Hand-over note, visit to an assembly-line builder

The customer loads and stacks machined parts and small motors between conveyors and trays. They want a four-axis SCARA robot arm that bolts to their own steel stands. We would sell about 300 a year. It is a middle-priced machine: cost counts, but it must not feel cheap.

What they need:
- Reach 850 mm, vertical stroke 200 mm, payload 20 kg, with a load inertia about the tool axis of up to 0.15 kg m².
- Work over at least 290° round the base, and as near as 330 mm to its centre. The tool turns at least 270° each way.
- With 2 kg: 7 m/s across at full reach, 1.8 m/s up and down, 1,000°/s at the tool. With 20 kg: 0.9 m/s up and down.
- Repeatability ±0.02 mm in the plane.
- Tool face at least 250 mm above the stand at the top of the stroke, and no more than 100 mm at the bottom.
- Base within a 400 mm square centred on the first axis, before outside cables are plugged in. Height up to 850 mm. Mass up to 85 kg.
- Stand: four M16 holes on a 240 mm square. Tool: ISO 9409-1-63-4-M6.
- Their cabinet gives 200 V three-phase for 2.9 kW of motors, and 24 V while it is switched on.
- Four 6 mm air lines, four sensors and four valves at the tool end. No line may hang outside between base and forearm.
- The load must stay up when power goes, and one person must be able to lower it by hand.
- No homing after two years without power.
- If the control fails, stops must end the swings and the stroke. Cheap pieces may suffer, the main structure may not.
- Dry assembly hall, 5 to 40 °C.

We have our own machining, sheet-metal, welding, paint and assembly shops. Foundries, moulders, gear cutters, forges and the usual drive and bearing suppliers are within reach.

The designer's answer:

**What the load asks for**

The hard case is 20 kg at 850 mm. The load alone has 20 × 0.85² = 14.5 kg m² about the first axis. I expect a forearm of about 28 kg centred near 0.57 m, which adds 9 kg m². Vertically, 20 kg plus a 1.7 kg quill at 10 m/s² needs 21.7 × 19.8 = 430 N.

That settles where the lift goes. If the whole arm rode on a column, some 67 kg would move and the same ramp would need 1,330 N. So only a quill moves at the end of the forearm, and the two links swing at fixed height.

The links are 350 and 500 mm. Equal links of 425 would take 75 mm from the forearm, where the elbow gear, roll drive, lift drive and quill stand in a row. Between the lift's belt jack and the quill's bracket less than 40 mm is free.

Reaching in to 330 mm takes 139° at the elbow. The stop and its give come on top, and a full-width forearm would touch the shoulder drum at about 144°. Below z = 431 I therefore narrow the forearm to a 94 mm keel, which passes beside the drum. The working range becomes 145°, which reaches in to 293 mm.

**Lines through two turning joints**

Nothing may hang outside, so the harness must pass through both axes. A motor in line with its reducer would block that way. It would also waste the motor: 3.18 N m through 37:1 gives only 94 N m at 0.8 efficiency, at little over a third of the motor's speed. I set each motor 67.5 mm off the axis and drive a hollow-shaft cycloidal reducer through 26 and 64 teeth of module 1.5. The shoulder motor hangs inside the pedestal, which keeps the base small.

- Shoulder: 1 kW, 91:1 in all. 3.18 × 91 × 0.8 gives about 230 N m; the peak is 660 N m, the reducer's limit. Against 23.6 kg m² that is 28 rad/s² before the rotor, the first arm and the quill take their share. 300°/s needs 4,550 rpm of the motor's 5,000.
- Elbow: 750 W, 66.5:1, held to the reducer's 98 N m, 245 N m peak. 420°/s needs 4,650 rpm.

The reducers' own bearings carry the arms. With the load ramping upward at full reach I estimate 560 N m of tilt at the shoulder, against 980 N m, and 280 N m at the elbow, against 686 N m.

The 24 mm bundle runs in 28 mm acetal liners. It is clamped in the pedestal, arm and forearm, with 0.8 m or more between clamps, so ±160° twists it by about 200° a metre. Cable rated for 360° a metre takes that.

**The quill**

One 25 mm hollow shaft carries both ball-screw and spline grooves. A rotating screw nut lifts it and a rotating spline nut turns it. A lead of 20 mm would need 5,400 rpm for 1.8 m/s, too much for a 5,000 rpm motor and nut; 25 mm needs 4,320. The 750 W lift motor drives 1:1 through a 5 mm pitch belt and gives 2.39 × 2π / 0.025 × 0.9 = 540 N.

Roll comes from 400 W through a 15:1 gearbox and a 22 to 32 tooth belt. Bringing 0.15 kg m² to 1,000°/s in 0.1 s takes 26 N m; the peak is 44 N m. The belt then pulls 44 / 0.0407 = 1,080 N, of the 1,500 N it is rated for.

The slender quill has a price. At full reach and the bottom of the stroke, 20 kg at 24 m/s² puts 475 N on a 287 mm lever, even with the load's centre right at the tool face. As a plain 25/18 tube it sways 1.3 mm, with its grooves more, and at the ball grooves, taken as a 22/18 tube, the stress is 236 MPa. Hardened steel bears that once; whether it lasts, with the grooves' notches and bending that reverses at every move, has to be worked out with the screw's maker, or the quill made thicker. But both joints swinging together at 300°/s pull the load outward with 20 × 64.4 = 1,290 N, nearly three times as much, so with more than 5 kg, and the quill more than 20 mm down, the controller keeps both joints to 180°/s and halves their ramps. With 20 kg that leaves 1,290 × 0.6² = 464 N outward and 238 N across, 521 N together, or 150 N m at the bottom of the stroke, a tenth more than above. Within the top 20 mm the full 1,290 and 475 N make 1,375 N on at most 107 mm, 147 N m. 5 kg at full speed and ramps pulls with 443 N outward and 222 N across, 495 N together.

**When power or control fails**

The lift motor's brake holds 2.45 × 2π / 0.025 = 616 N against a 213 N load. A button on the cover releases the brakes, with 24 V from the cabinet. In a power cut the cabinet gives none, so a hand battery comes in the box. It is plugged into the base in place of the cabinet's power plug. Its own plug also bridges the windings of the lift and roll motors, as the amplifiers do, so that the load sinks slowly. Its 18 AA cells give 27 V, less about 0.78 × 18 × 0.2 = 2.8 V under the two brakes, which leaves 24 V. The brake acts through the belt, so a broken belt drops the load: 21.7 × 9.81 × 0.209 = 44 J. Two 10 mm rubber rings round the screw nut take 45 J, which leaves almost no margin. I estimate 15 kN at the peak, 9 kN of it returned through the screw. The remaining 6 kN at the nose would be 3 kN m at the elbow if it lasted. It lasts milliseconds, but the elbow bearing is rated far lower, so the shock that reaches it has to be calculated, and the rings made softer if it is too much, before a drop test.

The swings end on rubber-padded steel wedges at 164° and 146°. The elbow's wedge is mild steel and gives way first: 28 kN over 7 mm takes about 200 J, where a loaded forearm at 300°/s brings about 106 J. That arm 1's 10 mm wall and the elbow bearing stand those 28 kN is not shown yet; if they don't, wall or wedge must change. If the fault also lifts that speed limit, 420°/s brings about 208 J, which is too much. The shoulder's tower stands a push at peak torque: 660 / 0.134 = 4.9 kN, 24 mm above its foot, puts 77 MPa on its 20 × 21.5 mm section, and C45 yields above 300. A full-speed runaway with 20 kg brings at least 0.5 × 23.6 × 5.24² = 324 J and bends it, and it is replaced; whether it takes all that before the housing suffers is still to be calculated. The two swing axes have no brakes, so the controller must ramp them down before it cuts power.

**Making 300 a year**

Pedestal, shoulder housing, first arm and forearm are A356 sand castings. The quantity pays for patterns but hardly for metal dies, and a core gives the first arm a closed box that resists twist when the forearm stands sideways. The outer walls of housing, arm and forearm mostly have 1° of draft, and machining is kept to seats, recesses and holes. Each gear case holds the reducer, bearing, seal and motor seats in one casting, so the gear centres need no setting. Gears are hobbed last from bar bought at 30 HRC, and no later quench warps them.

The cover is vacuum formed from ABS sheet, which must be thicker than the 3 mm wall because it thins as it is drawn; one raised tool suffices, and the shape needs draft and large radii. Lids, brackets and boxes are laser cut, and folded where needed. Collars, driven pulleys, cable tubes and the nut bracket are turned. Motors, reducers, gearbox, screw spline, belts and connectors are bought.

**Building it and getting back in**

The shoulder drive is built into its housing on the bench and set on the pedestal; then come the arm, the forearm with its elbow drive, the roll drive, the quill with its nut and belt, and the lift drive. The harness is drawn in from the forearm and plugged together at the pedestal.

Three motors and both belt jacks are reached under the cover. The shoulder motor is not: arm and housing must come off, and pins bring them back. A belt change means drawing the quill up. The gear cases have no breather, so they are filled only four-fifths with grease.

**Check against the brief**

- Reach 850 mm, stroke 200 mm: met. Payload 20 kg: met on drive force, as with its turning parts the lift moves like 56 kg and a ramp takes 56 × 10 + 213 = 773 N of the 1,600 N peak, and on the reducers' bearings. The spline nut's maker must say what tilting moment it bears, against 150 N m; that side load and the drop case are to be tested.
- Load inertia: met on torque.
- Coverage 320°, inner reach 293 mm, roll ±360°: met.
- Speed across: 0.85 × 5.24 + 0.5 × 7.33 = 8.1 m/s, met. Lift with 2 kg: 2.0 m/s is the most that fits into the stroke at 20 m/s², met. Roll 1,200°/s, met. Lift with 20 kg: 1.0 m/s, met.
- Repeatability: missed if a point is approached from either side. Gear play of 0.08 mm at 48 mm radius, divided by the reducers, opens 0.038 mm at the tool from the shoulder and 0.031 mm from the elbow. Approached from one side: to be tested. So the controller ends every move of both joints from the same side, which costs a little time.
- Tool face 287 mm up, 87 mm down: met.
- Base: the air fittings reach furthest, 182 mm from the axis, met. Height 760 mm, met as modelled; whether six buffer rings, which take 40 mm more quill, and the hoses' bend over it fit into the 90 mm left is to be checked. Mass 76 kg, met by estimate.
- Stand pattern: met. Tool flange: met on screws, pilot, pin and rim. The rim is 80 mm across, as in the standard; 75 would miss that and save only about 50 g. Motors total 2.9 kW at 200 V: met.
- Four air lines, five inputs, four outputs: met inside as far as the forearm. They come out on its side, 230 to 400 mm short of the quill, so four hoses and a cable for the last piece to the tool come in the box. They run over the cover and down through the quill's 18 mm bore, where five lines of 6 mm need 6 × 2.7 = 16.2 mm; their twist is to be tested.
- Load held without power: met while both belts are whole; without the roll belt the quill can turn, and sinks through its screw nut. A label on the forearm and the manual demand that the load is set down or propped before anyone reaches under it. Lowering by hand: to be tested, with the cabinet on and, for a full power cut, with the hand battery; I expect 150 mm/s either way.
- Position memory: 5.2 Ah / 0.2 mA = 26,000 h, nearly three years from a fresh pack, met. Two years take 3.5 Ah, so the pack must be changed before 1.7 Ah are used.
- Stops after a control failure: missed at the elbow for 20 kg at 420°/s, and at the bottom of the stroke for 20 kg at 2,050 mm/s, where 0.5 × 21.7 × 2.05² = 46 J, without the motor's own energy, meets a 45 J buffer. The top of the stroke has only a 3 mm rubber washer. These and the shoulder are to be tested. The elbow's wedge must give further at the same force, and so start sooner, as 139° is enough. Its section has to be worked out: started at 144° in its present place, it would be so thick that it pushes nearly three times as hard. The lift needs more rings below, each 10 mm more quill, and a far thicker and wider washer above, all sized with the motors' energy. With its turning parts the loaded lift brings 28 J at 1 m/s, so 28 × 2.05² = 118 J at full speed. That takes at least six rings, before the motor's push is counted, and a cover that rises with them.
- 5 to 40 °C: to be tested, above all the pressure in the grease cases.
- Price: not costed.

The model below has neither the new elbow wedge nor the new lift buffers yet, nor the hand battery, hoses and tool cable that go in the box. The robot can't be released without them.

design.py (build123d, millimetres) builds the pieces and their assembly, and ends with product, the parts list, where each made piece names the folder of its shop programs. Its other words: bodies: what moves as one, the first standing still; joins: how the copies of a body hold; joints: a tree, each at 0 in the pose drawn; stops: copies that meet at the end of a range; couples: gears, screws, belts and cables; cables: drawn only; order: each copy with the way it comes from, and how far; show: about six seconds of the product at work; stands: false if it is held, hung or bolted down; mounted: what a wall, door or bench holds; carries: the load of its use; yearly: how many are made in a year; spec: the ratings, loads, sizes and flows of such a product; drives: what moves each axis; tools: tool points with their payload; unit: two parts of one bought reducer or screw. Part 1 of 5:

FILE: design.py
"""Four-axis SCARA robot: 850 mm reach, 200 mm stroke, 20 kg payload."""
import functools
import math
from types import SimpleNamespace as Sizes

from build123d import *


# ---------------------------------------------------------------- axes
ARM_1, ARM_2, STROKE = 350, 500, 200
SHOULDER_RANGE, ELBOW_RANGE, ROLL_RANGE = 160, 145, 360
SHOULDER_POSE, ELBOW_POSE, QUILL_POSE = -35, 40, 45
SHOULDER_STOP_AT, ELBOW_STOP_AT = 164, 146  # where the stops' pads touch
ZERO_PIN = 6  # pushed through both links of an axis while its encoder is set
OVERTRAVEL = 1  # of the quill, up to each bumper
DRAFT, CAST_FILLET, LEAD_IN = 1, 3, 0.5
BEVEL = 1  # where a milled face meets a casting's skin within a hand's reach
PITCH = {3: 0.5, 4: 0.7, 5: 0.8, 6: 1, 8: 1.25, 10: 1.5, 16: 2}  # ISO 261 coarse
CLEAR = {3: 3.4, 4: 4.5, 5: 5.5, 6: 6.6, 8: 9, 10: 11, 16: 18}  # ISO 273
SHORT_THREAD, LONG_THREAD, STOP_THREAD = 10, 17, 19  # blind holes: to M5, M6 and M8
WASHER = {6: (6.4, 12, 1.6), 8: (8.4, 16, 1.6), 10: (10.5, 20, 2)}  # ISO 7089


def circle_of(count, pcd, first=0, centre=(0, 0)):
    return on_circle(pcd, [first + 360 * k / count for k in range(count)], centre)


def on_circle(pcd, angles, centre=(0, 0)):
    return [(centre[0] + pcd / 2 * math.cos(math.radians(a)), centre[1] + pcd / 2 * math.sin(math.radians(a))) for a in angles]


def corners_of(half_x, half_y, centre=(0, 0)):
    return [(centre[0] + i * half_x, centre[1] + j * half_y) for i in (-1, 1) for j in (-1, 1)]


# ---------------------------------------------------------------- drives of axes 1 and 2
# One-stage cycloidal reducers with a hollow, flanged input shaft; lengths run from the output face toward the motor.
SHOULDER = Sizes(ratio=37, length=58, body=140, flange=181, flange_from=22, seat=38, screw=8, screws=circle_of(8, 162, 22.5), thread=16,
                 output=120, out_screw=10, out_screws=circle_of(8, 90, 22.5), out_thread=20, dowel=(45, 0), outlet=(-45, 0), o_ring=134, face_z=290)
ELBOW = Sizes(ratio=27, length=50, body=110, flange=146, flange_from=18, seat=32, screw=6, screws=circle_of(8, 130, 22.5), thread=13,
              output=96, out_screw=8, out_screws=circle_of(6, 76, 30), out_thread=18, dowel=(-38, 0), outlet=(38, 0), o_ring=105, face_z=376)
O_RING_LEAD = (20, 2.5)  # the taper that lets the spigot's O-ring in, ISO 3601-2
# A pilot or a round dowel centres each pair, and a diamond pin clocks it: its lands stand across the line between the two, whose length may be off by 0.07.
DOWEL, DOWEL_IN, DOWEL_OUT, DOWEL_TIP = 8, 11, 9, 0.8
DIAMOND_PLAY, DIAMOND_GRIP, DIAMOND_LAND, DIAMOND_W = 0.03, 0.02, 1.6, 5  # head e7, shank p6, both in H7 holes
DIAMOND_COLLAR, DIAMOND_SEAT = (11, 2), (12, 2.2)  # the pin is pressed home on its collar, which the mating face shuts in
INPUT_OUT, INPUT_PILOT, INPUT_PILOT_H, INPUT_BORE, INPUT_FLANGE = 12, 44, 3, 38, 84  # the input shaft stands this far out of the reducer
# The motor's pilot and the gear's bearing sit in H7 bores, 0.02 true to each other, so nothing is set: the mesh has 0.08 of play, 0.04 to 0.12 at the limits.
MODULE, PINION_TEETH, GEAR_TEETH, BACKLASH = 1.5, 26, 64, 0.04  # off each gear's teeth
MOTOR_OFFSET = MODULE * (PINION_TEETH + GEAR_TEETH) / 2
GEAR_FACE, GEAR_SHOULDER, GEAR_SHOULDER_D, GEAR_SCREWS, GEAR_SINK, GEAR_SINK_D = 14, 2, 54, circle_of(6, 74), 4.5, 8  # the screws' heads pass the bearing, which is pressed on first
PINION_FACE, PINION_LENGTH, PINION_HUB = 16, 37, 33
WASHER_D, WASHER_T = 26, 3  # hard, so that it passes its screw's 15 kN on to the hub
BEARING_BORE, BEARING_D, BEARING_W, BEARING_SEAT, BEARING_FLOAT = 50, 65, 7, 50.02, 0.5  # 6810 C3, on an m5 seat; the reducer locates the gear
SEAL_D, SEAL_W = 52, 7  # DIN 3760 35 x 52 x 7
TUBE_D, TUBE_BORE, TUBE_LENGTH, TUBE_FLANGE, TUBE_FLANGE_T, TUBE_SCREWS = 35, 31, 110, 56, 3, circle_of(3, 46, 60)
TUBE_WAY = 58  # the hole in arm 1 round the tube's flange
LINER_BORE, LINER_LENGTH, LINER_FLANGE, LINER_MOUTH, LINER_GRIP = 28, 56, (38, 5), 4, 0.08  # one is pressed into each end of a tube
# The gear case's steps, from the centre gear's inner face toward the motor: (diameter, to).
BEARING_FROM = GEAR_FACE + GEAR_SHOULDER
SEAL_FROM = BEARING_FROM + BEARING_W + 4
CASE_END = 40
GEAR_ROOM = 106
CASE_STEPS = [(GEAR_ROOM, BEARING_FROM - 0.5), (BEARING_D, BEARING_FROM + BEARING_W + BEARING_FLOAT), (60, SEAL_FROM), (SEAL_D, SEAL_FROM + SEAL_W), (40, CASE_END)]
MOTOR_RING, TUBE_RING, TUBE_RING_SEAT = (66, 2), (35, 1.5), (39.2, 1.15)  # O-rings under the motor's pilot and the tube's flange, squeezed by a quarter
SEAL_LEAD = (0.8, 3)  # the tube's end is tapered to enter the lip
PINION_STEPS = [(70, 4.5), (46, CASE_END + 2), (30, CASE_END + INPUT_OUT)]  # (diameter, depth) from the motor's face
# Grease goes in at the gears, passes through the reducer, and leaves by its output face under the lid. At the elbow, where that face is
# the lowest, its plug is then put back and the top outlet opened, until grease has risen past teeth and bearing. All plugs are DIN 906.
# The cases have no breather: after purging, a fifth of the grease is drawn off, and the axis is run warm before its last plug goes in.
PLUG_D, PLUG_PITCH, PLUG_LENGTH, PLUG_DEEP = 12, 1.5, 10, 14
OUTLET_D, OUTLET_PITCH, OUTLET_LENGTH, OUTLET_DEEP, OUTLET_WAY = 8, 1, 8, 10, 11

# ---------------------------------------------------------------- servo motors
FRAME_80 = dict(side=80, pilot=70, screw=5, screws=circle_of(4, 90, 45), shaft=19, shaft_length=40, shoulder=4, key=6, key_length=25)
FRAME_60 = dict(side=60, pilot=50, screw=4, screws=circle_of(4, 70, 45), shaft=14, shaft_length=30, shoulder=4, key=5, key_length=20)
SHOULDER_MOTOR = Sizes(**FRAME_80, stator=111, brake=0)
ELBOW_MOTOR = Sizes(**FRAME_80, stator=91, brake=0)
LIFT_MOTOR = Sizes(**FRAME_80, stator=91, brake=35)
ROLL_MOTOR = Sizes(**FRAME_60, stator=66, brake=30)
MOTOR_FLANGE, MOTOR_PILOT_H, ENCODER_LENGTH, SHAFT_THREAD = 8, 3, 24, 16
SOCKET_H, PLUG_H, PLUG_REACH, PLUG_GRIP = 6, 14, 14, 0.02  # the plug's tongue is so much wider than its socket, a side
TONGUES, TONGUE_DEEP, SOCKET_WALL = {"power": (14, 7), "encoder": (10, 8), "brake": (9, 8.4)}, 5, 3  # none enters another's socket; the brake's is round, with a flat
KEY_DEPTH = {5: (3, 2.3), 6: (3.5, 2.8)}  # DIN 6885: in the shaft, in the hub

# ---------------------------------------------------------------- pedestal; all heights run from its sole
FOOT, FOOT_T, FOOT_R = 280, 26, 12
FLOOR_BOLTS, BOLT_SEAT_D, BOLT_SEAT_Z = corners_of(120, 120), 33, 24
BOLT_WASHER_T, BOLT_LENGTH = 3, 45  # M16, into the stand
LEDGE_X, LEDGE_H, DATUM_Y, DATUM_X, DATUM_ROUND = -149, 14, -143, (-125, -70), 4  # the faces that the robot is lined up by
SHIPPING_SCREWS, SHIPPING_THREAD = [(-80, 13), (80, 13)], (10, 18)  # x, z in the foot's far edge: the shipping bracket holds the folded arm by its tool flange and bears the lifting eye
WAIST_R, BELT_R, BELT_Z, DECK_Z, BELT_ROUND = 134, 149, 166, 207, 8
PEDESTAL_WALL, DECK_T, DECK_HOLE_R, DECK_NOTCH_R = 11, 16, 74, 117
NICHE_X, NICHE_HALF, NICHE_Z, NICHE_ROUND = 97, 88, (46, 141), 3
SOLE_LID_D, SOLE_LID_T, SOLE_LID_Z, SOLE_LID_SCREWS = 268, 1.5, 5, circle_of(4, 258, 45)  # it shuts the pedestal from below
HATCH_HALF, HATCH_Z = 56, (50, 134)  # behind the connector box
AIR_PAD_X, AIR_PAD_HALF = 153, 62
AIR_HATCH_HALF, AIR_Z = 43, 179
DECK_PCD, DECK_DOWEL_ANGLE = 203, 22
DECK_SCREWS, DECK_DOWELS = on_circle(DECK_PCD, (0, 45, 135, 180, 240, 300)), circle_of(2, DECK_PCD, DECK_DOWEL_ANGLE)
BATTERY_BOX, BATTERY_Z, BATTERY_FLANGE_Y, BATTERY_SHEET, BATTERY_SHORT = (94, 61, 24), 91.5, 72, 1, 0.5
BATTERY_SCREWS = corners_of(63, 20, (0, BATTERY_Z))  # y, z
BATTERY_PLATE, BATTERY_PLATE_Z = (168, 87), sum(NICHE_Z) / 2  # it lines the niche, behind the cover
PACK, PACK_Y, STRAP_W, STRAP_HALF, STRAP_END = (52, 29, 14.5), -16, 16, 22.5, 27
PACK_PAD, PACK_SEAT = (40, 14, 3), 2  # the strap presses the pack into a foam pad
STRAP = (PACK[1] + 2 * BATTERY_SHEET + 1, PACK_SEAT + PACK[2] + BATTERY_SHEET)
STRAP_SCREWS = [(PACK_Y, BATTERY_Z + s * STRAP_HALF) for s in (-1, 1)]
BATTERY_BOARD, BATTERY_BOARD_Y, BATTERY_BOARD_HOLES, BOARD_T, BOARD_ROUND = (26, 52), 31, [(8, -21), (8, 21)], 1.6, 2
BATTERY_POSTS = [(BATTERY_BOARD_Y - u, BATTERY_Z + v) for u, v in BATTERY_BOARD_HOLES]
BATTERY_POST_H, BATTERY_WAY, BATTERY_WAY_D = 6, (2, 114), 10
BUSH_BORE, BUSH_LENGTH, BUSH_FLANGE, BUSH_GRIP = 8, 12, (12, 2), 0.04  # it lines the battery lead's way through wall and plate
CONNECTOR_BOX, CONNECTOR_Z, CONNECTOR_SHEET, CONNECTOR_POST_H, CONNECTOR_PLAY = (168, 110, 56), 83, 1.5, 55, 0.5
CONNECTOR_POSTS = corners_of(70, 40, (0, CONNECTOR_Z))
CONNECTORS = {"power": (38, 32), "encoder": (-4, 25), "tool": (-38, 16)}  # y and barrel
EARTH_POINTS, EARTH_BOSS = [(-70, 103), (70, 63), (-70, 63)], (14, 2)  # faced bare: from the controller, on to arm 1, and on to the box
BOX_STUD, STUD_D, STUD_LENGTH = (10, -36), 5, 12  # the box's earth stud, from its middle
AIR_BLOCK, AIR_BLOCK_Z, AIR_BLOCK_R, AIR_BLOCK_WALL, AIR_BLOCK_EDGE = (120, 56, 19), 192, 8, 8, 2
AIR_POCKET, AIR_ROW = (AIR_HATCH_HALF + 2, 11), AIR_Z - AIR_BLOCK_Z  # half sizes
AIR_BLOCK_SCREWS, AIR_BLOCK_THREAD = corners_of(52, 11, (0, 184)), 13
UNION_D, UNION_THREAD, UNION_PITCH, UNION_LENGTH, UNION_GRIP = 14, 1, 22, 23, 15  # bulkhead unions for 6 mm tube, M14 x 1
BASE_UNIONS = [UNION_PITCH * (k - 1.5) for k in range(4)]

# ---------------------------------------------------------------- shoulder housing
COLLAR_R, COLLAR_Z, COLLAR_WALL, COLLAR_FLARE = 121.5, 285, 9, 3
HOUSING_FLOOR_Z, HOUSING_SEAT_R, GEAR_CASE_R, MOTOR_PAD, SCREW_SEAT_D = 221, 92, 68, 87, 17
MOTOR_PAD_R = DECK_NOTCH_R - 5  # both faces are as cast
HOUSING_SEAT_Z = SHOULDER.face_z - SHOULDER.seat
SHOULDER_GEAR_Z = SHOULDER.face_z - SHOULDER.length - INPUT_OUT
SHOULDER_MOTOR_Z = SHOULDER_GEAR_Z - CASE_END
SHOULDER_PLUG_Z, GREASE_RIB = 216, 26  # the inlet lies on the far side
SHOULDER_ZERO_Z = 279
STOP_STEP_X, STOP_STEP_HALF, STOP_STEP_Z = 149, 52, 234

# ---------------------------------------------------------------- arm 1
ARM_Z, DRUM_Z, DRUM_R, ELBOW_R, ARM_ROUND = (287, 387), 416, 133.5, 91.5, 7
NECK, NECK_FILLET = (290, 65), 20  # the flanks run tangent to a circle here
ARM_WALL, DRUM_TOP_T, DRUM_MOUTH, ARM_FLOOR_Z, ARM_FLOOR_R = 10, 13, 190, 305, 82
ELBOW_MOUTH, ELBOW_DECK_Z, ELBOW_DECK_R = 136, 362, 65
SHOULDER_RING, SHOULDER_RING_Z, ELBOW_RING, ELBOW_RING_Z = (100, 108), 281, (74.5, 79.5), 394  # labyrinths
LID_D, LID_T, GASKET_T, GASKET_SEAT, LID_SCREWS, LID_PLAY = 220, 2, 1, 0.8, circle_of(6, 204, 30), 1
ELBOW_LID_D, ELBOW_LID_SCREWS = 160, circle_of(4, 148, 45)
FLOOR_BONDS = [(66, -10), (-66, -10)]  # earth screws
ELBOW_ZERO, ELBOW_ZERO_DEEP = [(-115, 16)], 5  # from the elbow's axis

# ---------------------------------------------------------------- forearm
PLAN = [(-46, 81), (0, 88), (ARM_2, 66)]  # the outline runs round these circles: x and radius
TRAY_Z, RIM_Z, TRAY_ROUND, STEP_Z = 398, 478, 6, 431
KEEL_HALF, KEEL_FILLET, BOSS_R, BOSS_Z = 47, 28, 86.5, 391
KEEL_END = 376
NOSE_R, NOSE_TIP_R, NOSE_Z = 51, 38, 372
TRAY_WALL, BOSS_TOP_Z, RIB_T, RIB_Z = 7, 446, 6, 424
ELBOW_SEAT_Z = ELBOW.face_z + ELBOW.seat
ELBOW_GEAR_Z = ELBOW.face_z + ELBOW.length + INPUT_OUT
SKIRT_STEPS = [(163, 397), (150, ELBOW_SEAT_Z)]  # (diameter, z) round the labyrinth and the reducer's flange
ELBOW_PLUG_ANGLE, ELBOW_PLUG_Z = 96, 435
VENT_Z, VENT_D = ELBOW_GEAR_Z + SEAL_FROM - 1, 4  # the top outlet, in the tail: through the pinion's room, and on to just under the seal
FOREARM_UNIONS, TOOL_SOCKET_X, OUTLET_Z = [100 + UNION_PITCH * k for k in range(4)], 272, 455
FOREARM_BOND = (20, 52)  # earth screw
POST_W, FLOOR_VENTS = 18, [(108, -25), (108, 25), (425, -40), (425, 40)]
WARNING_LABEL, WARNING_LABEL_AT = (56, 36, 0.5), (415, 440)  # its x and z on the right flank: nobody reaches under a load that is not set down or propped

# ---------------------------------------------------------------- swing stops
# Each is a steel wedge whose sides, produced, meet at apex; x and apex run from the joint's axis. Its pad lands flat on what it meets.
# Spigot and pockets take the blow, the screws only the tilt. A runaway bends the tower or the horn, which is then changed.
PAD, ELBOW_PAD = (20, 16, 8), (26, 12, 4)  # the elbow's lies wholly on the flat of arm 1's flank
STOP_ROUND, STOP_PLAY, STOP_SINK_D = 2, 0.05, 14
STOP_LEAN = (180 - SHOULDER_STOP_AT) / 2  # the pads' faces and the lug's sides are radial
TOWER = Sizes(x=134, length=20, height=48, lean=STOP_LEAN, apex=PAD[2] / math.sin(math.radians(STOP_LEAN)), round=STOP_ROUND)
TOWER_FOOT, TOWER_SPIGOT, TOWER_SCREWS, TOWER_SINK = (25, 66, 16), (18, 10), (-24, 24), 8
TOWER_FOOT_X = (TOWER_FOOT[0] - TOWER.length) / 2  # their inner faces are flush
LUG = Sizes(x=135, length=22, height=21, lean=STOP_LEAN, apex=0, round=3)
LUG_SUNK, LUG_SCREWS, LUG_SINK, LUG_BOSS = 7, [(0, -9), (0, 9)], 9, (54, 40, 26)  # the boss in the arm: foot, top and height
FLANK_LEAN = math.asin((DRUM_R - NECK[1]) / NECK[0])
FLANK_OFF = DRUM_R - ARM_1 * math.sin(FLANK_LEAN) - 0.2  # arm 1's flank from the elbow's axis, less its draft down to the pad
HORN_LEAN = 180 - ELBOW_STOP_AT - math.degrees(FLANK_LEAN)
HORN = Sizes(x=181, length=30, height=30, lean=HORN_LEAN, apex=(FLANK_OFF + ELBOW_PAD[2]) / math.sin(math.radians(HORN_LEAN)), round=STOP_ROUND)
HORN_BASE, HORN_BASE_ROUND, HORN_SCREWS = (34, 60, 10), 5, [(0, -21), (0, 21)]  # let into the keel
HORN_BOSS, HORN_BOSS_Z, HORN_SEAT_D, HORN_SEAT_Z = 48, 420, 20, 418

# ---------------------------------------------------------------- cover
COVER_Z, COVER_OUT, COVER_WALL, COVER_DRAFT, COVER_ROUND = 472, 4.8, 3, 2.2, 33
CROWN = [(-150, 723), (10, 732), (170, 721), (300, 695), (400, 658), (480, 611), (535, 562), (585, 500)]  # x, z
TURRET_R, TURRET_Z, TURRET_DRAFT, TURRET_HOLE, TURRET_FILLET = 38, 666, 2.4, 56, 6
SLEEVE_D, SLEEVE_WALL, SLEEVE_GAP, SLEEVE_PLAY = 60, 4, 3, 0.2  # it reaches down to the buffer's plate, and shuts the turret off from the drives
COVER_SCREW_X, COVER_SCREW_Y, BUTTON_X, BUTTON_D = 165, 30, 30, 16
TRIM_Z, TRIM_OUT, TRIM_LIP, TRIM_SQUEEZE = (469, 481), 8, 3, 0.4
STAY_X, STAY_Z, STAY_HALF, STAY_FOOT, STAY_TAB, BRACKET_SHEET = 149, 441, (28, 39), 28, 27, 2
STAY_SCREWS = [(STAY_X - 15, y) for y in (-16, 16)]
BRAKE_BOARD, BRAKE_BOARD_Z, BRAKE_BOARD_HOLES, BRAKE_POST_H = (60, 56), 640, corners_of(25, 23), 8
STAY_FLARE_Z, CUSHION = (530, 560), (12, 4.3, 1.5)

# ---------------------------------------------------------------- quill
QUILL_D, QUILL_BORE, QUILL_Z, LEAD, BALL_D, BALL_R = 25, 18, (297, 759), 25, 4, 13.3
SPLINE_ANGLES = (65, 115, 245, 295)
FLANGE_Z, FLANGE_D, FLANGE_T, FLANGE_HUB, FLANGE_H = 287, 80, 11, 50, 41
FLANGE_PCD, FLANGE_PILOT, FLANGE_PIN_ANGLE = 63, (40, 6), 90  # ISO 9409-1-63-4-M6: pilot 40 H7, pin hole 6 H7
FLANGE_SCREWS, FLANGE_PIN = circle_of(4, FLANGE_PCD, 45), on_circle(FLANGE_PCD, [FLANGE_PIN_ANGLE])
FLANGE_CLAMPS, FLANGE_SET_Z, CROSS_SLIT, SAW_D, SAW_AT = (22, 34), 26, (12, 15), 80, (28.5, 51.5)  # only the hub is slit
ROLL_ZERO, ROLL_ZERO_DEEP = on_circle(FLANGE_PCD, [FLANGE_PIN_ANGLE + QUILL_POSE], (ARM_2, 0)), 7  # in the nose, over the flange's pin hole
UPPER_COLLAR, LOWER_COLLAR, LOWER_COLLAR_Z, BUMPER = (45, 16), (45, 25), 345, (42, 26, 3)
QUILL_THREAD, QUILL_PITCH = 24, 1.5  # the upper collar is screwed onto the shaft's end, up to its shoulder, and then clamped
# The buffer stands still round the screw nut: two rings of NBR, 80 Shore A, between a seat and a hard plate. It takes 45 J in 8 mm at 15 kN, 9 kN of
# which pass through the ball screw, and has 9 mm to the nut. A free fall of the rated load through the whole stroke brings 44 J.
BUFFER_BORE, BUFFER_RING_T, BUFFER_RINGS, BUFFER_NOTCH, BUFFER_SEAT_T, BUFFER_PLATE_T = 56, 10, 2, 10, 3, 4
STRIKE_Z = QUILL_Z[1] - UPPER_COLLAR[1] - STROKE - OVERTRAVEL
BUFFER_Z = STRIKE_Z - BUFFER_PLATE_T - BUFFER_RINGS * BUFFER_RING_T
SLIT, CLAMP_X, CLAMP_SEAT, CLAMP_NOTCH = 1.5, 17.5, 5, 10
# Rotary nuts of a 25 x 25 ball screw spline
NUT_BODY, NUT_FLANGE, NUT_FLANGE_T, NUT_SCREWS = 66, 86, 8, circle_of(6, 75, 30)
SPLINE_NUT = Sizes(d=52, length=71, ring=(10, 50), screw=5, screws=circle_of(6, 44), z=LOWER_COLLAR_Z + LOWER_COLLAR[1] + BUMPER[2] + OVERTRAVEL)
SCREW_NUT = Sizes(d=50, length=58, ring=(8, 44), screw=6, screws=circle_of(6, 38), z=BUFFER_Z - BUFFER_SEAT_T - 44)
SPLINE_SEAT_Z = SPLINE_NUT.z + SPLINE_NUT.ring[1] - NUT_FLANGE_T
SCREW_SEAT_Z = SCREW_NUT.z + SCREW_NUT.ring[1] - NUT_FLANGE_T
NOSE_STEPS = [(NUT_BODY, SPLINE_NUT.z + SPLINE_NUT.ring[0] - 1), (55, NOSE_Z)]  # (diameter, z)
NUT_BRACKET_D, NUT_BRACKET_T, NUT_BRACKET_BODY, NUT_BRACKET_PILOT_H = 122, 10, 92, 3
NUT_BRACKET_ANGLES, NUT_BRACKET_PCD = (40, 105, 255, 320), 108

# ---------------------------------------------------------------- belts of axes 3 and 4
# HTD teeth. land, back: from the pitch line to the pulley's rim and to the belt's back; groove: depth, radius, flank angle, tip radius; tooth: the belt's height and radius.
HTD_5M = dict(pitch=5, land=0.57, back=1.2, groove=(2.16, 1.55, 6, 0.48), tooth=(2.06, 1.52))
HTD_8M = dict(pitch=8, land=0.69, back=1.5, groove=(3.6, 2.63, 7, 0.98), tooth=(3.38, 2.59))
LIFT_BELT = Sizes(**HTD_5M, teeth=108, width=15, driver=40, driven=40, z=466)
ROLL_BELT = Sizes(**HTD_8M, teeth=97, width=20, driver=22, driven=32, z=442)
BELT_ROOM = 3  # above and below the roll belt, where the nut bracket's rear posts are undercut for it
BELT_LANE_Z = (ROLL_BELT.z - ROLL_BELT.width / 2 - BELT_ROOM, ROLL_BELT.z + ROLL_BELT.width / 2 + BELT_ROOM)
PULLEY_FLANGE_T, PULLEY_EDGE, PULLEY_BORE, PULLEY_PILOT_H, PULLEY_PROUD = 1.5, 1, 27, 4, 0.5  # a drive pulley stands proud of its shaft's end, so that the washer clamps it
LIFT_PULLEY_H, LIFT_PULLEY_SINK, ROLL_PULLEY_H, ROLL_PULLEY_WEB, ROLL_PULLEY_SINK = 14.5, 6.5, 23, 9, 5
GEARBOX = Sizes(ratio=15, length=78, pilot=50, shaft=16, shaft_length=38, shoulder=6.5, key=5, key_length=25, screws=circle_of(4, 70, 45))
PLATE_T, PLATE_SLOT, PLATE_MARGIN, ROLL_PLATE_Z = 6, 6, (13, 9), 462
LIFT_POSTS, ROLL_POSTS = (30, 55), (25, 54)  # half spacings
JACK_POST, JACK_AXIS, JACK_SPIGOT, JACK_GRIP, JACK_OFF, JACK_PILLAR = (12, 16), 9, (10, 14), 0.04, 22, 20  # a screw's head pushes each plate off, to tension its belt


def pitch_radius(belt, teeth):
    return teeth * belt.pitch / (2 * math.pi)


def centres(belt):
    """The distance between the pulleys at which the belt is taut."""
    r1, r2, span = pitch_radius(belt, belt.driven), pitch_radius(belt, belt.driver), belt.teeth * belt.pitch / 2
    for _ in range(8):
        a = math.asin((r1 - r2) / span)
        span = (belt.teeth * belt.pitch - r1 * (math.pi + 2 * a) - r2 * (math.pi - 2 * a)) / (2 * math.cos(a))
    return span


LIFT_X, ROLL_X = ARM_2 - centres(LIFT_BELT), ARM_2 - centres(ROLL_BELT)
JACKS = [(x + posts[0] + PLATE_MARGIN[0] + JACK_OFF, z + PLATE_T / 2 - JACK_AXIS) for x, posts, z in ((LIFT_X, LIFT_POSTS, RIM_Z), (ROLL_X, ROLL_POSTS, ROLL_PLATE_Z))]  # x, z of the pillars' tops

# ---------------------------------------------------------------- harness
# In the pedestal, in arm 1 and in the forearm two ties draw a split sleeve shut on the bundle, and both against a bracket.
BUNDLE_D, GROMMET_D, GROMMET_LENGTH, GROMMET_SLIT = 24, 30, 30, 1
TIE_W, TIE_T, TIE_HEAD, TIE_BITE, TIE_PITCH, TIE_BRIDGE, TIE_SLOT = 4.8, 1.3, (5.6, 8, 7.9), 0.3, 16, 16, (4, 6)
HOLD_SHEET, HOLD_W, HOLD_TOE, HOLD_ROUND, HOLD_SCREW_X, HOLD_SCREW_Y = 3, 36, 8, 4, 14, (-12, 12)
HOLD_X, HOLD_H = 56.5, 110  # the tall brackets on the gear cases: their screws from the axis, and the sleeve's height
SADDLE_Y, SADDLE_H = 61, 30  # the same for the low one on the floor of arm 1
SADDLE_SCREWS = [(x, SADDLE_Y) for x in HOLD_SCREW_Y]
BEND, SWEEP, COIL, LOOM_BEND = 20, 100, 50, 30  # radii: where a line lies still, in long curves, in the slack that moves, and in the box's service loops
LOOP_SCREW_X = 2 * COIL - GROMMET_D / 2 - HOLD_X  # the forearm's bracket reaches out to where the loop comes down
BASE_GRIP = (HOLD_SCREW_X + GROMMET_D / 2 - HOLD_X, 0, SHOULDER_MOTOR_Z - HOLD_H)
ARM_GRIP, FORE_GRIP = (0, SADDLE_Y + HOLD_SCREW_X + GROMMET_D / 2, ARM_FLOOR_Z + SADDLE_H), (2 * COIL, 0, RIM_Z + HOLD_H)
# The bundle's middle in each link. From clamp to clamp it is 0.83 m long at the shoulder, with a turn of slack in the drum, and 0.8 m at the elbow, with a
# loop under the cover: up to 200 degrees a metre, for robot cable that bears 360. The power cables lie in its core, and bend to 7.5 diameters.
FLOOR_Z, JOIN_X, DRUM_LOOP_Z, DRUM_LOOP_X, ARM_RUN_Z, LOOP_Z = 23, 30, 352, -75, 318, 660
SLANT = math.ceil(COIL * math.sqrt(2))  # the drum's loop begins at 45 degrees, and swings out into the arm
DOWN_THE_BASE = [(0, 0, SHOULDER_MOTOR_Z + 4), (0, 0, 158, 60), (BASE_GRIP[0], 0, 103, 60), (BASE_GRIP[0], 0, FLOOR_Z, LOOM_BEND), (JOIN_X, 0, FLOOR_Z)]
ROUND_THE_DRUM = [(0, 0, SHOULDER.face_z + 4), *[(x, y, DRUM_LOOP_Z, COIL) for x, y in ((0, 0), (SLANT, SLANT), (2 * SLANT, 0), (2 * SLANT - COIL - 2, -COIL - 2))],
                  (DRUM_LOOP_X, -COIL - 2, DRUM_LOOP_Z - 8, COIL), (DRUM_LOOP_X, *ARM_GRIP[1:], COIL)]
ALONG_THE_ARM = [(50, *ARM_GRIP[1:], SWEEP), (250, 0, ARM_RUN_Z, SWEEP), (ARM_1, 0, ARM_RUN_Z, COIL), (ARM_1, 0, ELBOW.face_z - 4)]
UNDER_THE_COVER = [(0, 0, ELBOW.face_z + TUBE_LENGTH - 4), (0, 0, LOOP_Z, COIL), (FORE_GRIP[0], 0, LOOP_Z, COIL)]
# Spiral wrap sheathes the three lengths that move: each one's way, and how much of that stays bare at its start and end.
WRAP_WALL = 1  # it is sold narrower than the bundle, and grips it
WRAPS = {"Drum": ([*ROUND_THE_DRUM, ARM_GRIP], 6, 60), "Arm": ([ARM_GRIP, *ALONG_THE_ARM], 75, 6), "Loop": ([*UNDER_THE_COVER, FORE_GRIP], 11, 17)}
# Behind the last clamp, clips on the edges of stay and bracket tie the leads, and hold them off the sheet.
CLIP_W, CLIP_DEEP, CLIP_WALL, CLIP_STRAP = 14, 10, 2, (4.6, 1.2)
CLIPS = {name: Sizes(x=x, edge=-half, z=z, sheet=sheet, loop=loop) for name, x, half, z, sheet, loop in (
    ("lift", STAY_X, STAY_HALF[1], 574, BRACKET_SHEET, 12), ("roll", STAY_X, STAY_HALF[1], 630, BRACKET_SHEET, 12), ("tool", STAY_X, STAY_HALF[0], 521, BRACKET_SHEET, 6),
    ("elbow", FORE_GRIP[0] - (GROMMET_D + HOLD_SHEET) / 2, HOLD_W / 2, 520, HOLD_SHEET, 12))}
GUARD_LENGTH, GUARD_DEEP, GUARD_WALL, GUARD_Z = 55, 8, 1.5, 455  # on the stay's edge, beside the air lines
LEAD_CLIP, LEAD_CLIP_H, RELEASE_D = (16, 1.5), 4, 3  # stuck to the stay and to the cover, at both ends of the release button's coiled cord
RELEASE_Y, RELEASE_Z, STAY_CLIP_Y, COVER_CLIP_X = 31, 692, 16, 56
# Behind each panel connector its leads fold back through the hatch, and end in plugs on the pedestal's floor: the box comes off by 250 mm with none taut.
PANEL_X, FOLD_X, HARNESS_PLUG_X, HARNESS_PLUG_LENGTH = NICHE_X + CONNECTOR_POST_H + CONNECTOR_SHEET - 14, -55, 5, 30
LANES = {"power": -83, "encoder": -44, "tool": -62}  # y
# No plug enters another's socket: each kind has its size, and each axis its coding rib. across, high: its lead's place behind the connector.
HARNESS_PLUGS = {name: Sizes(panel=panel, across=across, high=high, size=size, rib=rib) for name, panel, across, high, size, rib in (
    ("Elbow power", "power", -8, 8, (11, 11), -3), ("Lift power", "power", 8, 8, (11, 11), 0), ("Roll power", "power", -8, -8, (11, 11), 3), ("Brake", "power", 8, -8, (8, 6), 0),
    ("Elbow encoder", "encoder", 6, 6, (10, 8), -3), ("Lift encoder", "encoder", -6, 6, (10, 8), 0), ("Roll encoder", "encoder", 0, -5, (10, 8), 3), ("Tool", "tool", 0, 0, (9, 12), 0))}

# ================================================================ features
CUT = Mode.SUBTRACT


def outline(points, plane=Plane.XY):
    """A closed sketch through (u, v) or (u, v, corner radius)."""
    with BuildSketch(plane) as sketch:
        Polygon(*[p[:2] for p in points], align=None)
        for u, v, radius in (p for p in points if len(p) > 2):
            fillet(sketch.vertices().sort_by_distance((u, v, 0))[0], radius)
    return sketch.sketch


def turned(profile, x=0, y=0, mode=Mode.ADD):
    """Revolves (r, z) points about an upright axis."""
    revolve(outline(profile, Plane((x, y, 0), (1, 0, 0), (0, -1, 0))), Axis((x, y, 0), (0, 0, 1)), mode=mode)


def disc(d, z0, z1, at=((0, 0),), mode=Mode.ADD, on=Plane.XY):
    with Locations(*[on.location * Pos(x, y, (z0 + z1) / 2) for x, y in at]):
        Cylinder(d / 2, abs(z1 - z0), mode=mode)


def block(x, y, z, mode=Mode.ADD):
    with Locations((sum(x) / 2, sum(y) / 2, sum(z) / 2)):
        Box(abs(x[1] - x[0]), abs(y[1] - y[0]), abs(z[1] - z[0]), mode=mode)


def hole(d, z0, z1, at=((0, 0),), on=Plane.XY):
    disc(d, z0, z1, at, CUT, on)


def tapped(d, z, deep, at, on=Plane.XY):
    """Blind threads from the face at z; the core hole runs three pitches further."""
    hole(d, z, z + deep, at, on)
    hole(round(d - PITCH[d] + 0.01, 1), z, z + deep + math.copysign(3 * PITCH[d], deep), at, on)


def bore(d, z0, z1, x=0, y=0, lead=(45, LEAD_IN)):
    """A seat with a lead-in at z0: its angle and its length."""
    way = math.copysign(1, z1 - z0)
    turned([(0, z0), (d / 2 + lean(lead[1], lead[0]), z0), (d / 2, z0 + way * lead[1]), (d / 2, z1), (0, z1)], x, y, CUT)


def countersink(d, at, on):
    """Breaks the mouths of holes that go in along the plane's z."""
    with Locations(*[on.location * Pos(x, y, LEAD_IN / 2) for x, y in at]):
        Cone(d / 2 + LEAD_IN, d / 2, LEAD_IN, mode=CUT)


def half_width(stop, x=0):
    return lean(stop.x + x - stop.apex, stop.lean)


def wedge(stop, z=0, grow=0):
    """The plan of a stop, about its middle."""
    corners = [(x, side * half_width(stop, x), stop.round) for side, x in ((-1, -stop.length / 2), (-1, stop.length / 2), (1, stop.length / 2), (1, -stop.length / 2))]
    with BuildSketch(Plane.XY.offset(z)) as plan:
        add(outline(corners))
        if grow:
            offset(amount=grow)
    return plan.sketch


def horn_base(z=0, grow=0):
    x, y = HORN_BASE[0] / 2 + grow, HORN_BASE[1] / 2 + grow
    return rounded_box((-x, x), (-y, y), HORN_BASE_ROUND + grow, z)


def rounded_box(x, y, radius, z=0, plane=Plane.XY):
    with BuildSketch(plane.offset(z)) as sketch:
        with Locations((sum(x) / 2, sum(y) / 2)):
            RectangleRounded(abs(x[1] - x[0]), abs(y[1] - y[0]), radius)
    return sketch.sketch


def drafted(sketch, z0, z1, angle=DRAFT, round_end=0, round_start=0):
    """A prism from the sketch at z0 that narrows toward z1."""
    with BuildPart() as prism:
        extrude(sketch, abs(z1 - z0), dir=(0, 0, z1 - z0))
        draft(prism.faces().filter_by(lambda f: abs(f.normal_at().Z) < 0.01), Plane.XY.offset(z0), angle if z1 > z0 else -angle)
        for z, radius in ((z1, round_end), (z0, round_start)):
            if radius:
                fillet(prism.edges().filter_by_position(Axis.Z, z - 0.01, z + 0.01), radius)
    return prism.part


def roots(part, levels, room=False):
    """The sharp inside corners of a casting along its flat faces at these levels; room: the part is the hollow, not the metal."""
    sides, found = {}, []
    for face in part.faces():
        for edge in face.edges():
            sides.setdefault(edge, []).append(face)
    for flat in part.faces().filter_by(Plane.XY).filter_by(lambda f: round(f.center().Z) in levels):
        for edge in flat.edges():
            wall = next(face for face in sides[edge] if face != flat).normal_at(edge @ 0.5)
            if abs(wall.Z) < 0.9 and flat.is_inside(edge @ 0.5 + Vector(wall.X, wall.Y) * 0.1, 0.001) != room:
                found.append(edge)
    return found


def hull(circles, grow, z):
    """The outline round a row of circles (x, radius), grown by an offset."""
    row, joints = [(x, r + grow) for x, r in circles], []
    for (a, r), (b, s) in zip(row, row[1:]):
        lean = math.asin((r - s) / (b - a))
        joints += [(x + radius * math.sin(lean), radius * math.cos(lean)) for x, radius in ((a, r), (b, s))]
    other = [(x, -y) for x, y in joints]
    with BuildSketch(Plane.XY.offset(z)) as sketch:
        with BuildLine():
            ThreePointArc(other[0], (row[0][0] - row[0][1], 0), joints[0])
            ThreePointArc(joints[-1], (row[-1][0] + row[-1][1], 0), other[-1])
            for k in range(len(joints) - 1):
                for ends in ((joints[k], joints[k + 1]), (other[k + 1], other[k])):
                    RadiusArc(*ends, row[k // 2 + 1][1]) if k % 2 else Line(*ends)
        make_face()
    return sketch.sketch


def bent(middle, thickness, plane):
    """The section of a sheet whose middle runs through these points; its inside radius is one thickness."""
    points = [Vector(p) for p in middle]
    ways = [(b - a).normalized() for a, b in zip(points, points[1:])]
    sides = [[], []]
    for p, before, after in zip(points, [ways[0], *ways], [*ways, ways[-1]]):
        left = Vector(0, 0, 1).cross(before + after) * (thickness / 2 / (1 + before.dot(after)))
        turn = before.cross(after).Z
        for side, sign in zip(sides, (1, -1)):
            corner = p + left * sign
            side.append((corner.X, corner.Y) if abs(turn) < 1e-6 else (corner.X, corner.Y, thickness * (1 if turn * sign > 0 else 2)))
    return outline(sides[0] + sides[1][::-1], plane)


def rounded(corners, radius):
    """A way through these corners, each rounded to its own radius, a fourth entry, or to this one: (point, heading) at its start, thrice on each arc, and at its end."""
    points = [Vector(*p[:3]) for p in corners]
    ways = [(b - a).normalized() for a, b in zip(points, points[1:])]
    spots = [(points[0], ways[0])]
    for p, corner, before, after in zip(points[1:], corners[1:], ways, ways[1:]):
        half, r = math.radians(before.get_angle(after)) / 2, (*corner[3:], radius)[0]
        reach, inward = r * math.tan(half), (after - before).normalized()
        spots += [(p - before * reach, before), (p + inward * r * (1 / math.cos(half) - 1), (before + after).normalized()), (p + after * reach, after)]
    return spots + [(points[-1], ways[-1])]


def spur_teeth(teeth, z):
    """Involute teeth, 20 degrees, with one tooth on +x."""
    pitch, angle = MODULE * teeth / 2, math.radians(20)
    base, root, tip = pitch * math.cos(angle), pitch - 1.25 * MODULE, pitch + MODULE
    involute = lambda r: math.tan(math.acos(min(base / r, 1))) - math.acos(min(base / r, 1))
    half = lambda r: (math.pi * MODULE / 2 - BACKLASH) / (2 * pitch) + involute(pitch) - involute(r)
    at = lambda r, a: (r * math.cos(a), r * math.sin(a))
    radii = [root + (tip - root) * k / 5 for k in range(6)]
    edges = []
    for k in range(teeth):
        middle, step = 2 * math.pi * k / teeth, 2 * math.pi / teeth
        edges += [Edge.make_spline([Vector(at(r, middle - half(r))) for r in radii]),
                  Edge.make_three_point_arc(at(tip, middle - half(tip)), at(tip, middle), at(tip, middle + half(tip))),
                  Edge.make_spline([Vector(at(r, middle + half(r))) for r in radii[::-1]]),
                  Edge.make_three_point_arc(at(root, middle + half(root)), at(root, middle + step / 2), at(root, middle + step - half(root)))]
    return Pos(0, 0, z) * Face(Wire(edges))


def pulley_radius(belt, teeth):
    return pitch_radius(belt, teeth) - belt.land


def pulley_teeth(belt, teeth, z, first=0):
    """HTD grooves: a round floor, flared flanks and round tips. A land lies so many pitches from +x."""
    rim, (depth, floor, flare, tip) = pulley_radius(belt, teeth), belt.groove
    along, across = Vector(1, 0).rotate(Axis.Z, flare), Vector(0, 1).rotate(Axis.Z, flare)
    foot = Vector(rim - depth + floor, 0) + across * floor
    centre = foot + across * tip
    centre += along * (math.sqrt(centre.dot(along) ** 2 - centre.length ** 2 + (rim - tip) ** 2) - centre.dot(along))
    half = [Vector(rim - depth, 0), foot, centre - across * tip, centre + (centre.normalized() - across).normalized() * tip, centre.normalized() * rim]
    edges = []
    for k in range(teeth):
        at = lambda p, side, pitches=0: Vector(p.X, side * p.Y, z).rotate(Axis.Z, 360 * (k + first + 0.5 + pitches) / teeth)
        edges += [Edge.make_three_point_arc(at(foot, -1), at(half[0], 1), at(foot, 1)),
                  Edge.make_three_point_arc(at(half[4], 1), at(Vector(rim, 0), 1, 0.5), at(half[4], -1, 1))]
        for side in (-1, 1):
            edges += [Edge.make_line(at(foot, side), at(half[2], side)), Edge.make_three_point_arc(*[at(p, side) for p in half[2:]])]
    return Face(Wire(edges))


def hexagon(flats, z0, z1, mode=Mode.ADD):
    with BuildSketch(Plane.XY.offset(min(z0, z1))) as sketch:
        RegularPolygon(flats / 2, 6, major_radius=False)
    extrude(sketch.sketch, abs(z1 - z0), mode=mode)


def key_seat(unit, z):
    """The keyway in a shaft, on +x, with its middle at z."""
    with BuildSketch(Plane.YZ.offset(unit.shaft / 2 - KEY_DEPTH[unit.key][0])) as seat:
        with Locations((0, z)):
            SlotOverall(unit.key_length, unit.key, rotation=90)
    extrude(seat.sketch, unit.key, mode=CUT)


def keyed_bore(unit, z0, z1):
    hole(unit.shaft, z0, z1)
    block((0, unit.shaft / 2 + KEY_DEPTH[unit.key][1]), (-unit.key / 2, unit.key / 2), (z0, z1), CUT)


def gear_case_bores(unit, gear_z, way, motor_at):
    """The reducer's seat, the rooms of both gears, the bearing's and seal's seats and the motor's; way is toward the motor."""
    seat_z, motor_z = unit.face_z + way * unit.seat, gear_z + way * CASE_END
    z = gear_z - way * (INPUT_OUT - 2)
    bore(unit.body, seat_z, z, lead=O_RING_LEAD)
    for d, to in CASE_STEPS:
        (bore if d in (BEARING_D, SEAL_D) else hole)(d, z, gear_z + way * to)
        z = gear_z + way * to
    bore(PINION_STEPS[0][0], motor_z, motor_z - way * PINION_STEPS[0][1], *motor_at)
    for d, deep in PINION_STEPS[1:]:
        hole(d, motor_z, motor_z - way * deep, [motor_at])
    tapped(unit.screw, seat_z, way * unit.thread, unit.screws)
    tapped(5, motor_z, -way * SHORT_THREAD, motor_holes(motor_at, way))


def motor_holes(motor_at, way):
    """M5, for the motor and the harness bracket beside it."""
    return moved(FRAME_80["screws"], *motor_at) + [(way * HOLD_X, y) for y in HOLD_SCREW_Y]


def moved(points, x=0, y=0):
    return [(u + x, v + y) for u, v in points]


# ================================================================ castings
FRONT_WALL, REAR_WALL, AIR_PAD = Plane.YZ.offset(-NICHE_X), Plane.YZ.offset(NICHE_X), Plane.YZ.offset(AIR_PAD_X)
FOOT_EDGE = Plane.XZ.offset(-FOOT / 2)  # its z points into the foot


def deck_opening(z):
    """It passes the gear case and the motor."""
    with BuildSketch(Plane.XY.offset(z)) as opening:
        with Locations((0, DECK_NOTCH_R / 2)):
            Rectangle(FRAME_80["side"] + 18, DECK_NOTCH_R + 10)
        Circle(DECK_HOLE_R)
        Circle(DECK_NOTCH_R, mode=Mode.INTERSECT)
        fillet(opening.vertices().filter_by(lambda v: v.Y > 10), 6)
    return opening.sketch


def niche(way, sill):
    with BuildPart() as room:
        block((way * NICHE_X, way * (BELT_R + 20)), (-NICHE_HALF, NICHE_HALF), (sill, NICHE_Z[1]))
        fillet(room.edges(), NICHE_ROUND) if sill > FOOT_T else fillet(room.edges() - room.edges().group_by(Axis.Z)[0], NICHE_ROUND)
    return room.part


def datum_pads(stock=0):
    """The ledge along the front and the pad on the side. Their bevels are cast, and run on through the stock."""
    pads = []
    for face, (a, b), deep in ((Plane((LEDGE_X, 0, 0), (0, -1, 0), (-1, 0, 0)), (1 - FOOT / 2, FOOT / 2 - 1), 29), (Plane.XZ.offset(-DATUM_Y), DATUM_X, 12)):
        with BuildPart() as pad:
            extrude(outline([(a, 0), (b, 0), (b, LEDGE_H, DATUM_ROUND), (a, LEDGE_H, DATUM_ROUND)], face.offset(-deep)), deep + stock, dir=face.z_dir)
            chamfer(pad.faces().sort_by(Axis((0, 0, 0), face.z_dir))[-1].edges().sort_by(Axis.Z)[1:], BEVEL + stock)
        pads.append(pad.part)
    return pads


def air_pad_plan(z, inset=0):
    return rounded_box((NICHE_X + inset, AIR_PAD_X - inset), (inset - AIR_PAD_HALF, AIR_PAD_HALF - inset), 4 - inset, z)


@functools.cache
def pedestal_body():
    with BuildPart() as body:
        with BuildSketch():
            RectangleRounded(FOOT, FOOT, FOOT_R)
        extrude(amount=FOOT_T)
        fillet(body.edges().group_by(Axis.Z)[-1], 2)
        add(datum_pads())
        turned([(0, LEDGE_H), (WAIST_R + 3.6, LEDGE_H), (WAIST_R + 3.6, FOOT_T), (WAIST_R, FOOT_T, 3), (BELT_R, BELT_Z), (BELT_R, DECK_Z, BELT_ROUND), (0, DECK_Z)])
        extrude(air_pad_plan(NICHE_Z[1]), DECK_Z - BEVEL - NICHE_Z[1])
        add(drafted(air_pad_plan(DECK_Z - BEVEL), DECK_Z - BEVEL, DECK_Z, 45))
        add(niche(-1, NICHE_Z[0]), mode=CUT)
        add(niche(1, FOOT_T), mode=CUT)
        disc(EARTH_BOSS[0], 0, EARTH_BOSS[1], EARTH_POINTS, on=REAR_WALL)
    return body.part


@functools.cache
def pedestal_room():
    wall = PEDESTAL_WALL
    with BuildPart() as room:
        turned([(0, 0), (WAIST_R - wall, 0), (WAIST_R - wall, FOOT_T), (BELT_R - wall, BELT_Z), (BELT_R - wall, DECK_Z - DECK_T, 8), (0, DECK_Z - DECK_T)])
        for way, z0 in ((-1, NICHE_Z[0] - wall), (1, -10)):
            add(drafted(rounded_box((way * (NICHE_X - wall), way * 160), (-NICHE_HALF - wall, NICHE_HALF + wall), 10, z0), z0, NICHE_Z[1] + wall, 0.01, 6), mode=CUT)
        extrude(deck_opening(DECK_Z), -DECK_T)
        extrude(rounded_box((-HATCH_HALF, HATCH_HALF), HATCH_Z, 10, plane=REAR_WALL), -wall - 2)
        extrude(rounded_box((-AIR_HATCH_HALF, AIR_HATCH_HALF), (AIR_Z - 10, AIR_Z + 10), 8, plane=AIR_PAD), -30)
    return room.part

def make_pedestal():
    with BuildPart() as pedestal:
        add(pedestal_body())
        chamfer(pedestal.faces().sort_by(Axis.Z)[0].edges(), LEAD_IN)
        add(pedestal_room(), mode=CUT)
        hole(CLEAR[16], 0, FOOT_T, FLOOR_BOLTS)
        bore(SOLE_LID_D + LID_PLAY, 0, SOLE_LID_Z)
        tapped(4, SOLE_LID_Z, SHORT_THREAD, SOLE_LID_SCREWS)
        hole(BOLT_SEAT_D, BOLT_SEAT_Z, FOOT_T, FLOOR_BOLTS)
        hole(8, DECK_Z - DECK_T, DECK_Z, DECK_SCREWS)
        hole(DOWEL, DECK_Z - DECK_T, DECK_Z, DECK_DOWELS)
        hole(DIAMOND_SEAT[0], DECK_Z - DIAMOND_SEAT[1], DECK_Z, DECK_DOWELS[1:])
        hole(4, 0, PEDESTAL_WALL + 1, BATTERY_SCREWS, FRONT_WALL)
        hole(3, 0, PEDESTAL_WALL + 1, STRAP_SCREWS + BATTERY_POSTS, FRONT_WALL)
        hole(BATTERY_WAY_D, 0, PEDESTAL_WALL + 1, [BATTERY_WAY], FRONT_WALL)
        hole(5, EARTH_BOSS[1], -PEDESTAL_WALL - 1, CONNECTOR_POSTS + EARTH_POINTS, REAR_WALL)
        tapped(SHIPPING_THREAD[0], 0, SHIPPING_THREAD[1], SHIPPING_SCREWS, FOOT_EDGE)
        countersink(SHIPPING_THREAD[0], SHIPPING_SCREWS, FOOT_EDGE)
        tapped(5, 0, -AIR_BLOCK_THREAD, AIR_BLOCK_SCREWS, AIR_PAD)
    return pedestal.part


def lean(height, angle=DRAFT):
    return height * math.tan(math.radians(angle))


def gear_case_plan(z):
    """The gear case and the motor's pad, under the housing."""
    with BuildSketch(Plane.XY.offset(z)) as plan:
        Circle(GEAR_CASE_R + 1)
        with Locations((0, MOTOR_OFFSET)):
            Rectangle(MOTOR_PAD, MOTOR_PAD)
        Circle(MOTOR_PAD_R, mode=Mode.INTERSECT)
        fillet(plan.vertices().filter_by_position(Axis.Y, MOTOR_OFFSET - 25, MOTOR_PAD_R), 10)
    return plan.sketch


@functools.cache
def housing_casting(stock=0):
    """With stock: as it leaves the sand."""
    top_r, seat, deck = COLLAR_R - lean(COLLAR_Z - DECK_Z), HOUSING_SEAT_Z + stock, DECK_Z - stock
    ledge, floor = SHOULDER_GEAR_Z + INPUT_OUT + 1, SHOULDER_GEAR_Z - CASE_STEPS[0][1] + 3
    body, room, mouth = SHOULDER.body / 2 - 3, GEAR_ROOM / 2 - 3, top_r - COLLAR_WALL
    with BuildPart() as casting:
        turned([(0, deck), (COLLAR_R + COLLAR_FLARE + lean(stock + 1), deck), (COLLAR_R + COLLAR_FLARE, DECK_Z + 1), (COLLAR_R - lean(COLLAR_FLARE + 1), DECK_Z + COLLAR_FLARE + 1, 8),
                (top_r, COLLAR_Z, 1.5), (mouth, COLLAR_Z, 1.5), (mouth - 1.7, HOUSING_FLOOR_Z, 3), (HOUSING_SEAT_R + 1, HOUSING_FLOOR_Z, 3),
                (HOUSING_SEAT_R, seat), (body, seat), (body - 1, ledge, 3), (room, ledge), (room - 1, floor, 3), (0, floor)])
        add(drafted(gear_case_plan(deck), deck, SHOULDER_MOTOR_Z - stock))
        with BuildSketch(Plane.XY.offset(DECK_Z)) as hump:  # round the pinion and the grease way
            with Locations((0, MOTOR_OFFSET)):
                Circle(31)
                Rectangle(GREASE_RIB, COLLAR_R - COLLAR_WALL / 2 - MOTOR_OFFSET, align=(Align.CENTER, Align.MIN))
            Circle(SHOULDER.body / 2 + 5, mode=CUT)
        add(drafted(hump.sketch, DECK_Z, ledge - 2, 2))
        with BuildPart():  # the stop's step; its bevel is cast, and runs on through the stock
            step = add(drafted(rounded_box((80, STOP_STEP_X), (-STOP_STEP_HALF, STOP_STEP_HALF), 5, deck), deck, STOP_STEP_Z + stock))
            chamfer(step.edges().group_by(Axis.Z)[-1], BEVEL + stock)
            hole(2 * (COLLAR_R - 4), deck, COLLAR_Z)
    return casting.part


def radial(angle, radius, z):
    """A plane whose z points outward from the upright axis."""
    way = Vector(1, 0, 0).rotate(Axis.Z, angle)
    return Plane(way * radius + Vector(0, 0, z), (0, 0, -1), way)


SHOULDER_ZERO, SHOULDER_PLUG = [radial(angle, COLLAR_R - lean(z - DECK_Z), z) for angle, z in ((180, SHOULDER_ZERO_Z), (90, SHOULDER_PLUG_Z))]
SHOULDER_GREASE_WAY, TOWER_SEAT_X = COLLAR_R - MOTOR_OFFSET - PINION_STEPS[1][0] / 2 + 4, TOWER.x + TOWER_FOOT_X


def grease_inlet(plug, deep):
    hole(PLUG_D, COLLAR_FLARE, -PLUG_DEEP, on=plug)
    hole(PLUG_D - PLUG_PITCH, 0, -deep, on=plug)


def make_shoulder_housing():
    with BuildPart() as housing:
        add(housing_casting())
        gear_case_bores(SHOULDER, SHOULDER_GEAR_Z, -1, (0, MOTOR_OFFSET))
        hole(CLEAR[8], DECK_Z, HOUSING_FLOOR_Z, DECK_SCREWS)
        hole(SCREW_SEAT_D, HOUSING_FLOOR_Z - 1, HOUSING_SEAT_Z, DECK_SCREWS)
        hole(DOWEL, DECK_Z, HOUSING_FLOOR_Z + 1, DECK_DOWELS)
        tapped(8, STOP_STEP_Z, -STOP_THREAD, [(TOWER_SEAT_X, y) for y in TOWER_SCREWS])
        bore(TOWER_SPIGOT[0], STOP_STEP_Z, STOP_STEP_Z - TOWER_SPIGOT[1] - 1, TOWER_SEAT_X)
        grease_inlet(SHOULDER_PLUG, SHOULDER_GREASE_WAY)
        hole(ZERO_PIN, 1, -COLLAR_WALL - 1, on=SHOULDER_ZERO)
    return housing.part


def arm_plan(grow, z):
    with BuildSketch(Plane.XY.offset(z)) as plan:
        add(hull([(0, DRUM_R), NECK], grow, 0))
        with Locations((ARM_1, 0)):
            Circle(ELBOW_R + grow)
        fillet(plan.vertices().filter_by_position(Axis.X, ARM_1 - ELBOW_R, ARM_1 - 20), NECK_FILLET - grow)
    return plan.sketch


def ring_profile(radii, z0, z1):
    return [(radii[0] - 0.3, z0), (radii[1] + 0.3, z0), (radii[1], z1, 1.5), (radii[0], z1, 1.5)]


@functools.cache
def arm_body():
    z0, z1 = ARM_Z
    with BuildPart() as body:
        add(drafted(arm_plan(0, z1), z1, z0, DRAFT, ARM_ROUND, ARM_ROUND))
        turned([(0, z1 - 11), (DRUM_R - 0.25, z1 - 11), (DRUM_R - 1, DRUM_Z, ARM_ROUND), (0, DRUM_Z)])
        turned(ring_profile(SHOULDER_RING, z0, SHOULDER_RING_Z))
        turned(ring_profile(ELBOW_RING, z1, ELBOW_RING_Z), ARM_1)
        fillet(roots(body.part, ARM_Z), 2)
    return body.part


@functools.cache
def arm_room():
    z0, z1, inside = ARM_Z[0] + ARM_WALL, ARM_Z[1] - ARM_WALL, DRUM_R - ARM_WALL - 2
    with BuildPart() as room:
        add(drafted(arm_plan(-ARM_WALL, z1), z1, z0, DRAFT, 5, 5))
        turned([(0, z1 - 8), (inside, z1 - 8), (inside, DRUM_Z - DRUM_TOP_T, 6), (DRUM_MOUTH / 2, DRUM_Z - DRUM_TOP_T), (DRUM_MOUTH / 2, DRUM_Z), (0, DRUM_Z)])
        disc(ELBOW_MOUTH, ARM_Z[0], z0 + 1, [(ARM_1, 0)])
        turned([(0, z0 - 1), (ARM_FLOOR_R + 14, z0 - 1), (ARM_FLOOR_R, ARM_FLOOR_Z), (0, ARM_FLOOR_Z)], mode=CUT)
        turned([(0, z1 + 1), (ELBOW_DECK_R + 7, z1 + 1), (ELBOW_DECK_R, ELBOW_DECK_Z), (0, ELBOW_DECK_Z)], ARM_1, mode=CUT)
        turned([(0, z0 - 1), (LUG_BOSS[0] / 2, z0 - 1), (LUG_BOSS[1] / 2, z0 + LUG_BOSS[2], 3), (0, z0 + LUG_BOSS[2])], LUG.x, mode=CUT)  # takes the lug's pocket and threads
        fillet(roots(room.part, (z0, z1), room=True), CAST_FILLET)
    return room.part


ARM_DOWELS, ARM_OUTLETS = [SHOULDER.dowel, *moved([ELBOW.dowel], ARM_1)], [SHOULDER.outlet, *moved([ELBOW.outlet], ARM_1)]
ELBOW_POCKET = [(2 * ELBOW_RING[0] - 3, ARM_Z[1] - 1), (ELBOW.body + 4, ELBOW.face_z + 3.5)]  # (diameter, z)
